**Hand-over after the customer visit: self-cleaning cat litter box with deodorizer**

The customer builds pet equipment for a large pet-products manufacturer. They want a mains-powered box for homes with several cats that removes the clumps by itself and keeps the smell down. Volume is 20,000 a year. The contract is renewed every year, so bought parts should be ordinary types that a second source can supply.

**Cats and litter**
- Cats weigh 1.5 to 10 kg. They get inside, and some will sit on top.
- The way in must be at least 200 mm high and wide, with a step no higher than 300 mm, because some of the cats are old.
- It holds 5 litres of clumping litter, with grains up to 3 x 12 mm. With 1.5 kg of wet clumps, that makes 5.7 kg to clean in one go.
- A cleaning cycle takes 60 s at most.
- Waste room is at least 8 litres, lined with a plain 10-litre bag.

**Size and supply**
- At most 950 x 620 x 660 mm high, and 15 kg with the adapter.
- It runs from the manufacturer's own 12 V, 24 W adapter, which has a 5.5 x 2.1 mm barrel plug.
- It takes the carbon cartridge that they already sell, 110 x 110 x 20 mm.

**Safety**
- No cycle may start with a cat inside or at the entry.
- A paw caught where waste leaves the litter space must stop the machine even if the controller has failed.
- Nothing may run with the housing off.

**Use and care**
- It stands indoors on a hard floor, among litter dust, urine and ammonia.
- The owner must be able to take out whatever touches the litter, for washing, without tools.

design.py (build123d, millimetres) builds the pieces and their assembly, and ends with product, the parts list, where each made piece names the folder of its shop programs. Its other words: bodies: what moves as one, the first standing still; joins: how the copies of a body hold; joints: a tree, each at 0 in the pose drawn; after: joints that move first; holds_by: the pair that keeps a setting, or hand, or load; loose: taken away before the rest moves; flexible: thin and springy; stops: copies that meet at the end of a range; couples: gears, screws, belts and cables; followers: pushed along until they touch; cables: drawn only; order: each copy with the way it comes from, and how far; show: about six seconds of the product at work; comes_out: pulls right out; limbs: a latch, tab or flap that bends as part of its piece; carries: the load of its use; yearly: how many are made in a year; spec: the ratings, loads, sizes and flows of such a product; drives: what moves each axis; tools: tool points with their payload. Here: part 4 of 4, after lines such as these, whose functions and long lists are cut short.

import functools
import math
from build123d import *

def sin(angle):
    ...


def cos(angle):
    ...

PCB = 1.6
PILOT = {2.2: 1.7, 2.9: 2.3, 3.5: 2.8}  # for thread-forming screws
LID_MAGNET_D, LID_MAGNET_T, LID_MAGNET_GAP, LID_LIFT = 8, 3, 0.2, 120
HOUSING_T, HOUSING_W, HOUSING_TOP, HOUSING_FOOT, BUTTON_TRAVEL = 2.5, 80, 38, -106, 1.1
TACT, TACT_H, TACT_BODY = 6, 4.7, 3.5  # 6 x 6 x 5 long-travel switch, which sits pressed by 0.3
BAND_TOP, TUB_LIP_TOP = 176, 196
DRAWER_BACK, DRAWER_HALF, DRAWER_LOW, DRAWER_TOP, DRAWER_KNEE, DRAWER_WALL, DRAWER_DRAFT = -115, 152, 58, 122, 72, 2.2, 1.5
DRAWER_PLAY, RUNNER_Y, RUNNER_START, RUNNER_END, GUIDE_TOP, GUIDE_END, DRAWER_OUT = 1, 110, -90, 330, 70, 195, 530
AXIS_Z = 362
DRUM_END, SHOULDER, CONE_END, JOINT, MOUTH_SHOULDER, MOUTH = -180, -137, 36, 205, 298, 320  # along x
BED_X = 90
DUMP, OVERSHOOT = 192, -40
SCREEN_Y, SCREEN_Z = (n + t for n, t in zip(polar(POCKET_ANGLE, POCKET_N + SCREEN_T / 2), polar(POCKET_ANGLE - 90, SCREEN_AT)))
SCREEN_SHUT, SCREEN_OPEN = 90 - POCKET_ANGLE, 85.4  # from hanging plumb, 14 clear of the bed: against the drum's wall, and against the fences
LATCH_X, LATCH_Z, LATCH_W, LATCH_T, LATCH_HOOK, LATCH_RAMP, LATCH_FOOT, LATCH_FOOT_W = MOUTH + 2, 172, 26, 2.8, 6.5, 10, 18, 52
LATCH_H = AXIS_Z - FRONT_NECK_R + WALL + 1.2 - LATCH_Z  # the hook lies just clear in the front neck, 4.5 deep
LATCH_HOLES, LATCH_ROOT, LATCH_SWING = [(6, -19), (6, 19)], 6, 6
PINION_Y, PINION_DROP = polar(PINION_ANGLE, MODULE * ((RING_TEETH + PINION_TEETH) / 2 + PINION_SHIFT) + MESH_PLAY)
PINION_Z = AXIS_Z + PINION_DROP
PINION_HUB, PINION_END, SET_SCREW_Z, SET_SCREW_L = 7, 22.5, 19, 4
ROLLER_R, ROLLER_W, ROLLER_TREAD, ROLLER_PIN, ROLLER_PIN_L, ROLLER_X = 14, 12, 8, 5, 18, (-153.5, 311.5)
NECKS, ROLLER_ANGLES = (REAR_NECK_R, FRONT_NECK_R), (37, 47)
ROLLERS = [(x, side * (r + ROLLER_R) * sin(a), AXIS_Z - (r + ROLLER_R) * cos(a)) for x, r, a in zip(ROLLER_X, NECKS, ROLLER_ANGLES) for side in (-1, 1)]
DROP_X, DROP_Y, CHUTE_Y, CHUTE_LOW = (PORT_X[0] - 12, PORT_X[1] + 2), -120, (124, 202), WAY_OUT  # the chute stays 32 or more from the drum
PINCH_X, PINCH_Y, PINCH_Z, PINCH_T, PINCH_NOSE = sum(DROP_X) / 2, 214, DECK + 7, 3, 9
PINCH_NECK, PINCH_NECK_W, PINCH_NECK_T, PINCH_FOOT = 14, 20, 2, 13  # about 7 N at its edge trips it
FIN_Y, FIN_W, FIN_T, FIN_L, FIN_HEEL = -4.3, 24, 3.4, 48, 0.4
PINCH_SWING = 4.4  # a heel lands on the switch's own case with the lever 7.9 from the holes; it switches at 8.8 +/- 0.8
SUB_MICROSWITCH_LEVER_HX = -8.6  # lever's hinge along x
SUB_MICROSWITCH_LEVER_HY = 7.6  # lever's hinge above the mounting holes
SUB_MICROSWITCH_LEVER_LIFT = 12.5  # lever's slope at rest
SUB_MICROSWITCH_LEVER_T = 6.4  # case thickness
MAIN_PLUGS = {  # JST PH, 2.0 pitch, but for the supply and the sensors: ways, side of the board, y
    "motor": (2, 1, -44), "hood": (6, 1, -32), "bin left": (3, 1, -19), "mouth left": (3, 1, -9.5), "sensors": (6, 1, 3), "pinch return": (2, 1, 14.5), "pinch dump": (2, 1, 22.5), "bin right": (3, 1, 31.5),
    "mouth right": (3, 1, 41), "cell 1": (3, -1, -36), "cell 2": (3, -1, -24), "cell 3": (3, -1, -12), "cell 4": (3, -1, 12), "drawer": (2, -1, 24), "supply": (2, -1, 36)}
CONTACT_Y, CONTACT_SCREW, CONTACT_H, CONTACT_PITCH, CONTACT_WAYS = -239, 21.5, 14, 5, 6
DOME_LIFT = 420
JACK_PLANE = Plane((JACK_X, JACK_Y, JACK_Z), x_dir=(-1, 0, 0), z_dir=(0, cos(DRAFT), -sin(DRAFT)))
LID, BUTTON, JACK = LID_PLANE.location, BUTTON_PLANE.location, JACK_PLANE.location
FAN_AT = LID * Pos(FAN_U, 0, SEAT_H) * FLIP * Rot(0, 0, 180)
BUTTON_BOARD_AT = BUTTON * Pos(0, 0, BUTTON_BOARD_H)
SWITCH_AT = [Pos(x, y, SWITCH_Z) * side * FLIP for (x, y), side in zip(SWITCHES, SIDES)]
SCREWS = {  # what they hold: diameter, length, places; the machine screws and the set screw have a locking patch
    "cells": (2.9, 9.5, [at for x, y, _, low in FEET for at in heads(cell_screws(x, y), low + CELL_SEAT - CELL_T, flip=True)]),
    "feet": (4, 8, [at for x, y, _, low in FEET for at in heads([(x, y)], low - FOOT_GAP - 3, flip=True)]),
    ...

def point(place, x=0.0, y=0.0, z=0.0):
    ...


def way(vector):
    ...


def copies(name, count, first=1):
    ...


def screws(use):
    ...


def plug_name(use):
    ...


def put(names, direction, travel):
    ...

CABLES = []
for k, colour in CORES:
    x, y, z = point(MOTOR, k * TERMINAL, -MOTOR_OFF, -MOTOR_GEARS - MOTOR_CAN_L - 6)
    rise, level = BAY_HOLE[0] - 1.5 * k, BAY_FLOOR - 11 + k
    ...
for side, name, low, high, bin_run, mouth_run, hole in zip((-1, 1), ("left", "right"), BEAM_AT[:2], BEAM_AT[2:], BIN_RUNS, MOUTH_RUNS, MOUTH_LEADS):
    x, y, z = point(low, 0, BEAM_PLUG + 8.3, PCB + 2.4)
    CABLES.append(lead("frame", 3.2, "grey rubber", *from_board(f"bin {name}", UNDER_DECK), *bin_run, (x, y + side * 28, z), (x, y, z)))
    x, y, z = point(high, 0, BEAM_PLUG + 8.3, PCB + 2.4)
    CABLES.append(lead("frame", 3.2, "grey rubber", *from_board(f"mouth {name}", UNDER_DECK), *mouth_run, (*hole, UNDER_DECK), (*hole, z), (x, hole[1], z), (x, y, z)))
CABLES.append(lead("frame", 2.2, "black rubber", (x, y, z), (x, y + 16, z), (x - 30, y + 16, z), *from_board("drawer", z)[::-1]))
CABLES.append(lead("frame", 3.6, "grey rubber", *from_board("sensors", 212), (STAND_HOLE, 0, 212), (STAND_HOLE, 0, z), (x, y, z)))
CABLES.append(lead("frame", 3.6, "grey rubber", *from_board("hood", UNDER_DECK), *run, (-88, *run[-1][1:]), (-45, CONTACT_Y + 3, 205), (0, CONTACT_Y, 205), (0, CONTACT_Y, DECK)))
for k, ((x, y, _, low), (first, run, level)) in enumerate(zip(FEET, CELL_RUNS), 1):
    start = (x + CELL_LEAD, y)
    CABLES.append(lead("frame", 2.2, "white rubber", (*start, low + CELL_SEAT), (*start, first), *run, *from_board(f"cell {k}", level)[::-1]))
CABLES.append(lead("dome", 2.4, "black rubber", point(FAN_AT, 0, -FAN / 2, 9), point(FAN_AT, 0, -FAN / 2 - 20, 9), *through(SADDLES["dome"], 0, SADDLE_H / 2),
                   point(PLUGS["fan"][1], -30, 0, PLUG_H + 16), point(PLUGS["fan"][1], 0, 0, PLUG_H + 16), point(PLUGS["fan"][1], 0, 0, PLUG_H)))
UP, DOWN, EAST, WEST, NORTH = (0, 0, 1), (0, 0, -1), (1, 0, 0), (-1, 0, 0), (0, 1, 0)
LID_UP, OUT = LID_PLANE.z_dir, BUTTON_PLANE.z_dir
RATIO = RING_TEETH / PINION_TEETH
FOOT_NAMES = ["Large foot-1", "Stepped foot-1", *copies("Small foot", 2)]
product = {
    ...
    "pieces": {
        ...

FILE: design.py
        "Roller pin": {"bought": f"ISO2338 {ROLLER_PIN}x{ROLLER_PIN_L}", "material": "stainless steel 304"},
        "Set screw": {"bought": f"ISO4026 M3x{SET_SCREW_L}"},
        "Side plug": {"bought": "JST PH side-entry header with keyed plug, 3 ways, 2 A", "material": "pa6", "finish": "white plastic", "grams": 0.4},
        "Supply plug": {"bought": "JST XH header with keyed plug, 2 ways, 3 A", "material": "pa6", "finish": "white plastic", "grams": 0.45},
        "Sensor plug": {"bought": "JST ZH header with keyed plug, 6 ways, 1 A", "material": "pa6", "finish": "white plastic", "grams": 0.3},
        **{f"Plug {ways}-way": {"bought": f"JST PH header with keyed plug, {ways} ways, 2 A", "material": "pa6", "finish": "white plastic", "grams": 0.12 * ways} for ways in (2, 3, 6)},
        **{f"Screw {'' if d in PILOT else 'M'}{d}x{length}": {"bought": f"{'TAPPING ' if d in PILOT else 'ISO7045 M'}{d}x{length}"} for d, length, _ in SCREWS.values()}},
    "bodies": {
        "frame": ["Tub-1", "Cradle-1"],
        "drum": ["Closed drum half-1", "Open drum half-1", "Ring gear-1", "Side hub-1", "Pad frame-1", "Litter pad-1", "Pocket wall-1", "Fresnel lens-1", *copies("Drum magnet", 3), *screws("drum"), *screws("hub")],
        "screen": ["Screen-1"],
        "pinion": ["Pinion-1", "Set screw-1", "Gearmotor shaft-1"],
        **{f"roller {k}": [f"Roller-{k}"] for k in range(1, 5)},
        **{f"lever {k}": [f"Pinch switch lever-{k}"] for k in (1, 2)},
        "drawer": ["Drawer-1", "Catch magnet-2", "Flag magnet-1", "Waste liner-1", "Bag frame-1"],
        "dome": ["Dome-1", "Entry ring-1", "Rim-1", "Carbon cartridge-1", "Fan frame-1", "Bezel-1", "Button housing-1", "Button board-1", "Tactile switch-1", plug_name("fan"),
                 *copies("Lid magnet", 3), *copies("Wire saddle", 2, 9), *screws("fan"), *screws("rim"), *screws("button")],
        "lid": ["Lid-1", *copies("Lid magnet", 3, 4)],
        "fan": ["Fan rotor-1"],
        "button": ["Button-1"],
        "knob": ["Tactile switch knob-1"]},
    "joins": [
        *[[f"Sole-{k}", name, "glue"] for k, name in enumerate(FOOT_NAMES, 1)],
        *[[name, "Cradle-1", "snap"] for name in copies("Roller pin", 4)],
        *[[name, host, "glue"] for first, host in ((1, "Rim-1"), (4, "Lid-1")) for name in copies("Lid magnet", 3, first)],
        *[[name, "Closed drum half-1", "glue"] for name in copies("Drum magnet", 3)],
        ["Catch magnet-1", "Tub-1", "glue"], ["Catch magnet-2", "Drawer-1", "snap"], ["Flag magnet-1", "Drawer-1", "snap"], ["Wire seal-1", "Cradle-1", "glue"],
        *[[name, host, "glue"] for count, first, host in ((6, 1, "Cradle-1"), (2, 7, "Tub-1"), (2, 9, "Dome-1")) for name in copies("Wire saddle", count, first)],
        *[[plug_name(use), "Main board-1", "solder"] for use in MAIN_PLUGS],
        *[[f"Side plug-{k}", f"Beam board-{k}", "solder"] for k in range(1, 5)],
        [plug_name("fan"), "Button board-1", "solder"], [plug_name("sensor board"), "Sensor board-1", "solder"], ["Tactile switch-1", "Button board-1", "solder"],
        ["Litter pad-1", "Pad frame-1", "overmould"], ["Entry ring-1", "Dome-1", "snap"], ["Hub catch-1", "Hub stand-1", "snap"], ["Carbon cartridge-1", "Rim-1", "rests"],
        ["Waste liner-1", "Drawer-1", "rests"], ["Bag frame-1", "Waste liner-1", "rests"]],  # the bag is folded over the rim, and the frame wedges it
    "joints": [
        {"name": "drum", "type": "hinge", "on": "frame", "moves": "drum", "at": [JOINT, 0, AXIS_Z], "axis": WEST, "range": [OVERSHOOT, DUMP]},  # it lifts off its rollers once the dome and the hub's catch are off and the latch is pulled
        {"name": "pinion", "type": "hinge", "on": "frame", "moves": "pinion", "at": [JOINT, PINION_Y, PINION_Z], "axis": EAST},
        *[{"name": f"roller {k}", "type": "hinge", "on": "frame", "moves": f"roller {k}", "at": at, "axis": EAST} for k, at in enumerate(ROLLERS, 1)],
        {"name": "screen", "type": "hinge", "on": "drum", "moves": "screen", "at": [BED_X, SCREEN_Y, AXIS_Z + SCREEN_Z], "axis": WEST, "range": [SCREEN_SHUT, SCREEN_OPEN], "holds_by": "load"},
        {"name": "drawer", "type": "slide", "on": "frame", "moves": "drawer", "at": [150, 0, DRAWER_LOW], "axis": EAST, "range": [0, DRAWER_OUT], "comes_out": True},  # the catch magnets keep it shut with about 5 N
        {"name": "dome", "type": "slide", "on": "frame", "moves": "dome", "at": [0, 0, TUB_LIP_TOP], "axis": UP, "range": [0, DOME_LIFT], "loose": True},  # its weight keeps it on the tub's lip
        {"name": "lid", "type": "slide", "on": "dome", "moves": "lid", "at": point(LID), "axis": way(LID_UP), "range": [0, LID_LIFT], "loose": True},  # magnets hold it until a finger tips it off by the notch
        {"name": "fan", "type": "hinge", "on": "dome", "moves": "fan", "at": point(FAN_AT), "axis": way(LID_UP)},
        {"name": "button", "type": "slide", "on": "dome", "moves": "button", "at": point(BUTTON), "axis": way(-OUT), "range": [0, BUTTON_TRAVEL]},
        {"name": "knob", "type": "slide", "on": "dome", "moves": "knob", "at": point(BUTTON_BOARD_AT, 0, 0, PCB + TACT_H), "axis": way(-OUT), "range": [0, BUTTON_TRAVEL]},
        *[{"name": f"lever {k}", "type": "hinge", "on": "frame", "moves": f"lever {k}", "at": point(at, SUB_MICROSWITCH_LEVER_HX, SUB_MICROSWITCH_LEVER_HY, SUB_MICROSWITCH_LEVER_T / 2), "axis": UP, "range": [0, SUB_MICROSWITCH_LEVER_LIFT]}
          for k, at in enumerate(SWITCH_AT, 1)]],

    "limbs": [{"name": "pinch", "of": "Pinch plate-1", "box": [[DROP_X[0] - PINCH_X, -PINCH_Y / 2, -FIN_L - 1], [DROP_X[1] - PINCH_X, 0, 1]],
               "at": [PINCH_X, PINCH_Y, PINCH_Z - PINCH_NECK_T / 2], "axis": EAST, "range": [-PINCH_SWING, PINCH_SWING]},
              {"name": "latch", "of": "Drum latch-1", "box": [[-LATCH_HOOK - 1, -LATCH_W, LATCH_ROOT], [LATCH_FOOT, LATCH_W, LATCH_H + LATCH_RAMP + 1]],
               "at": [LATCH_X + LATCH_T / 2, 0, LATCH_Z + LATCH_ROOT], "axis": NORTH, "range": [0, LATCH_SWING], "after": {"dome": DOME_LIFT}}],
    "stops": [*[{"joint": "pinch", "at": side * PINCH_SWING, "between": ["pinch", f"Pinch switch-{k}"]} for k, side in ((1, -1), (2, 1))],
              {"joint": "screen", "at": SCREEN_SHUT, "between": ["Screen-1", "Closed drum half-1"]}, {"joint": "screen", "at": SCREEN_OPEN, "between": ["Screen-1", "Pocket wall-1"]},
              {"joint": "drawer", "at": 0, "between": ["Drawer-1", "Tub-1"]},
              {"joint": "button", "at": 0, "between": ["Button-1", "Bezel-1"]}, {"joint": "button", "at": BUTTON_TRAVEL, "between": ["Button-1", "Button housing-1"]}],
    "couples": [{"follows": "pinion", "drive": "drum", "ratio": RATIO, "between": ["Pinion-1", "Ring gear-1"]},
                *[{"follows": f"roller {k}", "drive": "drum", "between": [f"Roller-{k}", "Closed drum half-1" if k < 3 else "Open drum half-1"], "friction": True, "ratio": NECKS[k > 2] / ROLLER_R} for k in range(1, 5)]],
    "followers": [{"joint": "knob", "between": ["Tactile switch knob-1", "Button-1"], "toward": -1},
                  *[{"joint": f"lever {k}", "between": [f"Pinch switch lever-{k}", "pinch"], "toward": -1} for k in (1, 2)]],
    "drives": [{"joint": "drum", "by": ["Gearmotor-1", "Gearmotor shaft-1"], "rated": 10.3, "peak": 18, "speed": 8.8, "brake": False},  # 0.9 N m x 13.5 x 0.85; the peak is at the current limit
               {"joint": "fan", "by": ["Fan frame-1", "Fan rotor-1"], "rated": 0.002, "peak": 0.004, "speed": 25200, "brake": False}],
    "tools": [{"on": "Litter pad-1", "at": [BED_X, 0, AXIS_Z - 160], "payload_kg": 5.7}],  # 5 litres of clean litter, which the pocket holds, and 1.5 kg of wet clumps
    "carries": [{"on": ["Litter pad-1"], "newtons": 155}, {"on": ["Lid-1"], "newtons": 100}],  # a 10 kg cat on 5.7 kg of litter, or on the lid
    # Rails: 12 V 2 A from the 120 V plug-in adapter through the DC socket, the board's only XH plug (3 A) and a 2 A resettable fuse; 5 V 0.15 A from the main board's regulator.
    # Drum motor: 0.6 A running, 0.9 A at its rating, 2 A stalled; DRV8870 with a 0.25 ohm shunt, which limits it to 1.6 A; red and black wires to the bay.
    # Stop circuit: the bridge's supply runs through a loop in the dome's contacts. Both pinch switches (normally closed, two wires each) lie in the motor's lead, each
    # bridged by a 3 A diode: an open switch cuts only the way that closes on it, and the controller, which senses this, backs the drum off at once.
    # Drawer: a reed sensor on a two-core lead drives the gate of a transistor that feeds motor bridge and fan; without the drawer both are dead.
    # Fan: 0.13 A, switched by a MOSFET, through the hood cable, the contacts and the button board. Button and lamps: the same cable.
    # Hall switches and motion sensor: sensor board, one six-core cable. Beams: four boards, a three-core cable each. Load cells: HX711, a three-core lead each.
    "cables": CABLES,
    "order": [
        put("Tub-1", UP, 100), put("Catch magnet-1", UP, 15), put(copies("Wire saddle", 2, 7), UP, 30),
        put(copies("Load cell", 4), DOWN, 40), put(screws("cells"), DOWN, 40), put(FOOT_NAMES, DOWN, 40), put(screws("feet"), DOWN, 60), put(copies("Sole", 4), DOWN, 10),
        put("DC socket-1", JACK_PLANE.z_dir, 80), put("Socket nut-1", -JACK_PLANE.z_dir, 25),
        *[{"group": f"beam {k}", "steps": [put(f"Beam board-{k}", UP, 10), put(f"Side plug-{k}", UP, 15), put(f"Beam cover-{k}", UP, 20)]} for k in range(1, 5)],
        put("@beam 1", UP, 20), put("@beam 2", UP, 20), put(screws("bin beams"), UP, 30), put("Reed sensor-1", UP, 20), put(screws("reed sensor"), UP, 30),
        {"group": "cradle", "steps": [
            put("Cradle-1", UP, 10), put(copies("Wire saddle", 6), DOWN, 100),
            *[put([f"Pinch switch-{k}", f"Pinch switch lever-{k}", f"Pinch switch terminals-{k}"], DOWN, 70) for k in (1, 2)], put(screws("switches"), DOWN, 70),
            put("Pinch plate-1", UP, 70), put(screws("pinch plate"), UP, 30)]},
        put("@cradle", UP, 130), put(screws("cradle"), UP, 70),
        put("@beam 3", UP, 20), put("@beam 4", UP, 20), put(screws("mouth beams"), UP, 30),
        {"group": "controller", "steps": [put("Main board-1", UP, 10), put([plug_name(use) for use in MAIN_PLUGS], UP, 15)]},
        put("Wire seal-1", UP, 20), put("@controller", UP, 60), put(screws("main board"), UP, 70), put(["Contact block-1", *copies("Contact spring", CONTACT_WAYS)], UP, 70), put(screws("contacts"), UP, 70),
        {"group": "drive", "steps": [put(["Gearmotor-1", "Gearmotor shaft-1"], UP, 10), put("Motor bracket-1", EAST, 60), put(screws("motor"), EAST, 30), put("Pinion-1", EAST, 30), put("Set screw-1", NORTH, 25)]},
        put("@drive", UP, 120), put(screws("bracket"), UP, 130), put("Drive cover-1", UP, 70), put(screws("drive cover"), UP, 70),
        *[step for k in range(1, 5) for step in ({"group": f"roller {k}", "steps": [put(f"Roller-{k}", UP, 10), put(f"Roller pin-{k}", EAST, 25)]}, put(f"@roller {k}", UP, 60))],
        {"group": "stand", "steps": [put("Sensor board-1", UP, 10), put(plug_name("sensor board"), WEST, 15), put("Hub stand-1", EAST, 50), put(screws("sensor board"), WEST, 50)]},
        put("@stand", UP, 70), put(screws("stand"), UP, 160), put("Board cover-1", UP, 160), put(screws("board cover"), UP, 160),
        {"group": "pad", "steps": [put("Pad frame-1", UP, 10), put("Litter pad-1", UP, 110)]},  # they leave the mould as one
        {"group": "drum", "steps": [
            put("Closed drum half-1", UP, 10), put(copies("Drum magnet", 3), WEST, 15), put("Fresnel lens-1", WEST, 15), put("Side hub-1", WEST, 20), put(screws("hub"), EAST, 410),
            put("Ring gear-1", EAST, 20), put("@pad", EAST, 360), put("Pocket wall-1", EAST, 450), put("Screen-1", EAST, 450),
            put("Open drum half-1", EAST, 110), put(screws("drum"), EAST, 130)]},  # the open half is shallow, and a gripper steadies the screen through its mouth
        {"put": ["@drum"], "path": [[0, 10 * sin(34), 10 * cos(34)], [0, 0, 250]]}, put("Hub catch-1", UP, 100),
        {"put": ["Drum latch-1"], "path": [[0, 0, 80], [100, 0, 0]]}, put(screws("latch"), UP, 130),
        {"group": "deodorizer", "steps": [
            put("Rim-1", UP, 10), put(copies("Lid magnet", 3), LID_UP, 15), put(["Fan frame-1", "Fan rotor-1"], -LID_UP, 30), put(screws("fan"), -LID_UP, 50), put("Carbon cartridge-1", LID_UP, 30)]},
        {"group": "panel", "steps": [
            put("Button board-1", UP, 10), put(["Tactile switch-1", "Tactile switch knob-1"], OUT, 15), put(plug_name("fan"), -OUT, 15), put("Button housing-1", OUT, 25), put(screws("button")[2:], -OUT, 25)]},
        {"group": "dome", "steps": [
            put("Dome-1", UP, 10), put(copies("Wire saddle", 2, 9), NORTH, 40), put("@deodorizer", LID_UP, 80), put(screws("rim"), -LID_UP, 40), put("Entry ring-1", EAST, 110),
            put("Bezel-1", OUT, 30), put("Button-1", -OUT, 40), put("@panel", -OUT, 40), put(screws("button")[:2], -OUT, 40)]},
        put("@dome", UP, DOME_LIFT),
        {"group": "lid", "steps": [put("Lid-1", UP, 10), put(copies("Lid magnet", 3, 4), -LID_UP, 50)]}, put("@lid", LID_UP, LID_LIFT),
        {"group": "drawer", "steps": [put("Drawer-1", UP, 10), put(["Catch magnet-2", "Flag magnet-1"], UP, 15), put("Waste liner-1", UP, 90), put("Bag frame-1", UP, 30)]},
        put("@drawer", EAST, DRAWER_OUT + 40)],
    "show": [
        {"move": {"button": BUTTON_TRAVEL}, "seconds": 0.2}, {"move": {"button": 0}, "light": True, "seconds": 0.2},
        {"move": {"lid": LID_LIFT, "fan": 720}, "seconds": 1}, {"move": {"lid": 0, "fan": 1440}, "seconds": 0.7},
        {"move": {"dome": DOME_LIFT}, "seconds": 0.8},
        {"move": {"drum": -SCREEN_SHUT, "screen": SCREEN_SHUT}, "seconds": 0.4}, {"move": {"drum": DUMP}, "seconds": 1.3}, {"move": {"drum": -SCREEN_SHUT}, "seconds": 1.2},
        {"move": {"drum": OVERSHOOT, "screen": -OVERSHOOT}, "seconds": 0.6}, {"move": {"drum": 0, "screen": 0}, "seconds": 0.4},
        {"move": {"dome": 0}, "seconds": 0.8}, {"move": {"drawer": 300}, "seconds": 0.7}, {"move": {"drawer": 0}, "seconds": 0.6}],
    "spec": {
        "size": [832, 546, 597], "grams": 13600,
        "volts": 12, "watts": 24,
        "loads": [{"joint": "drum", "newton_metres": 6.5}]}}
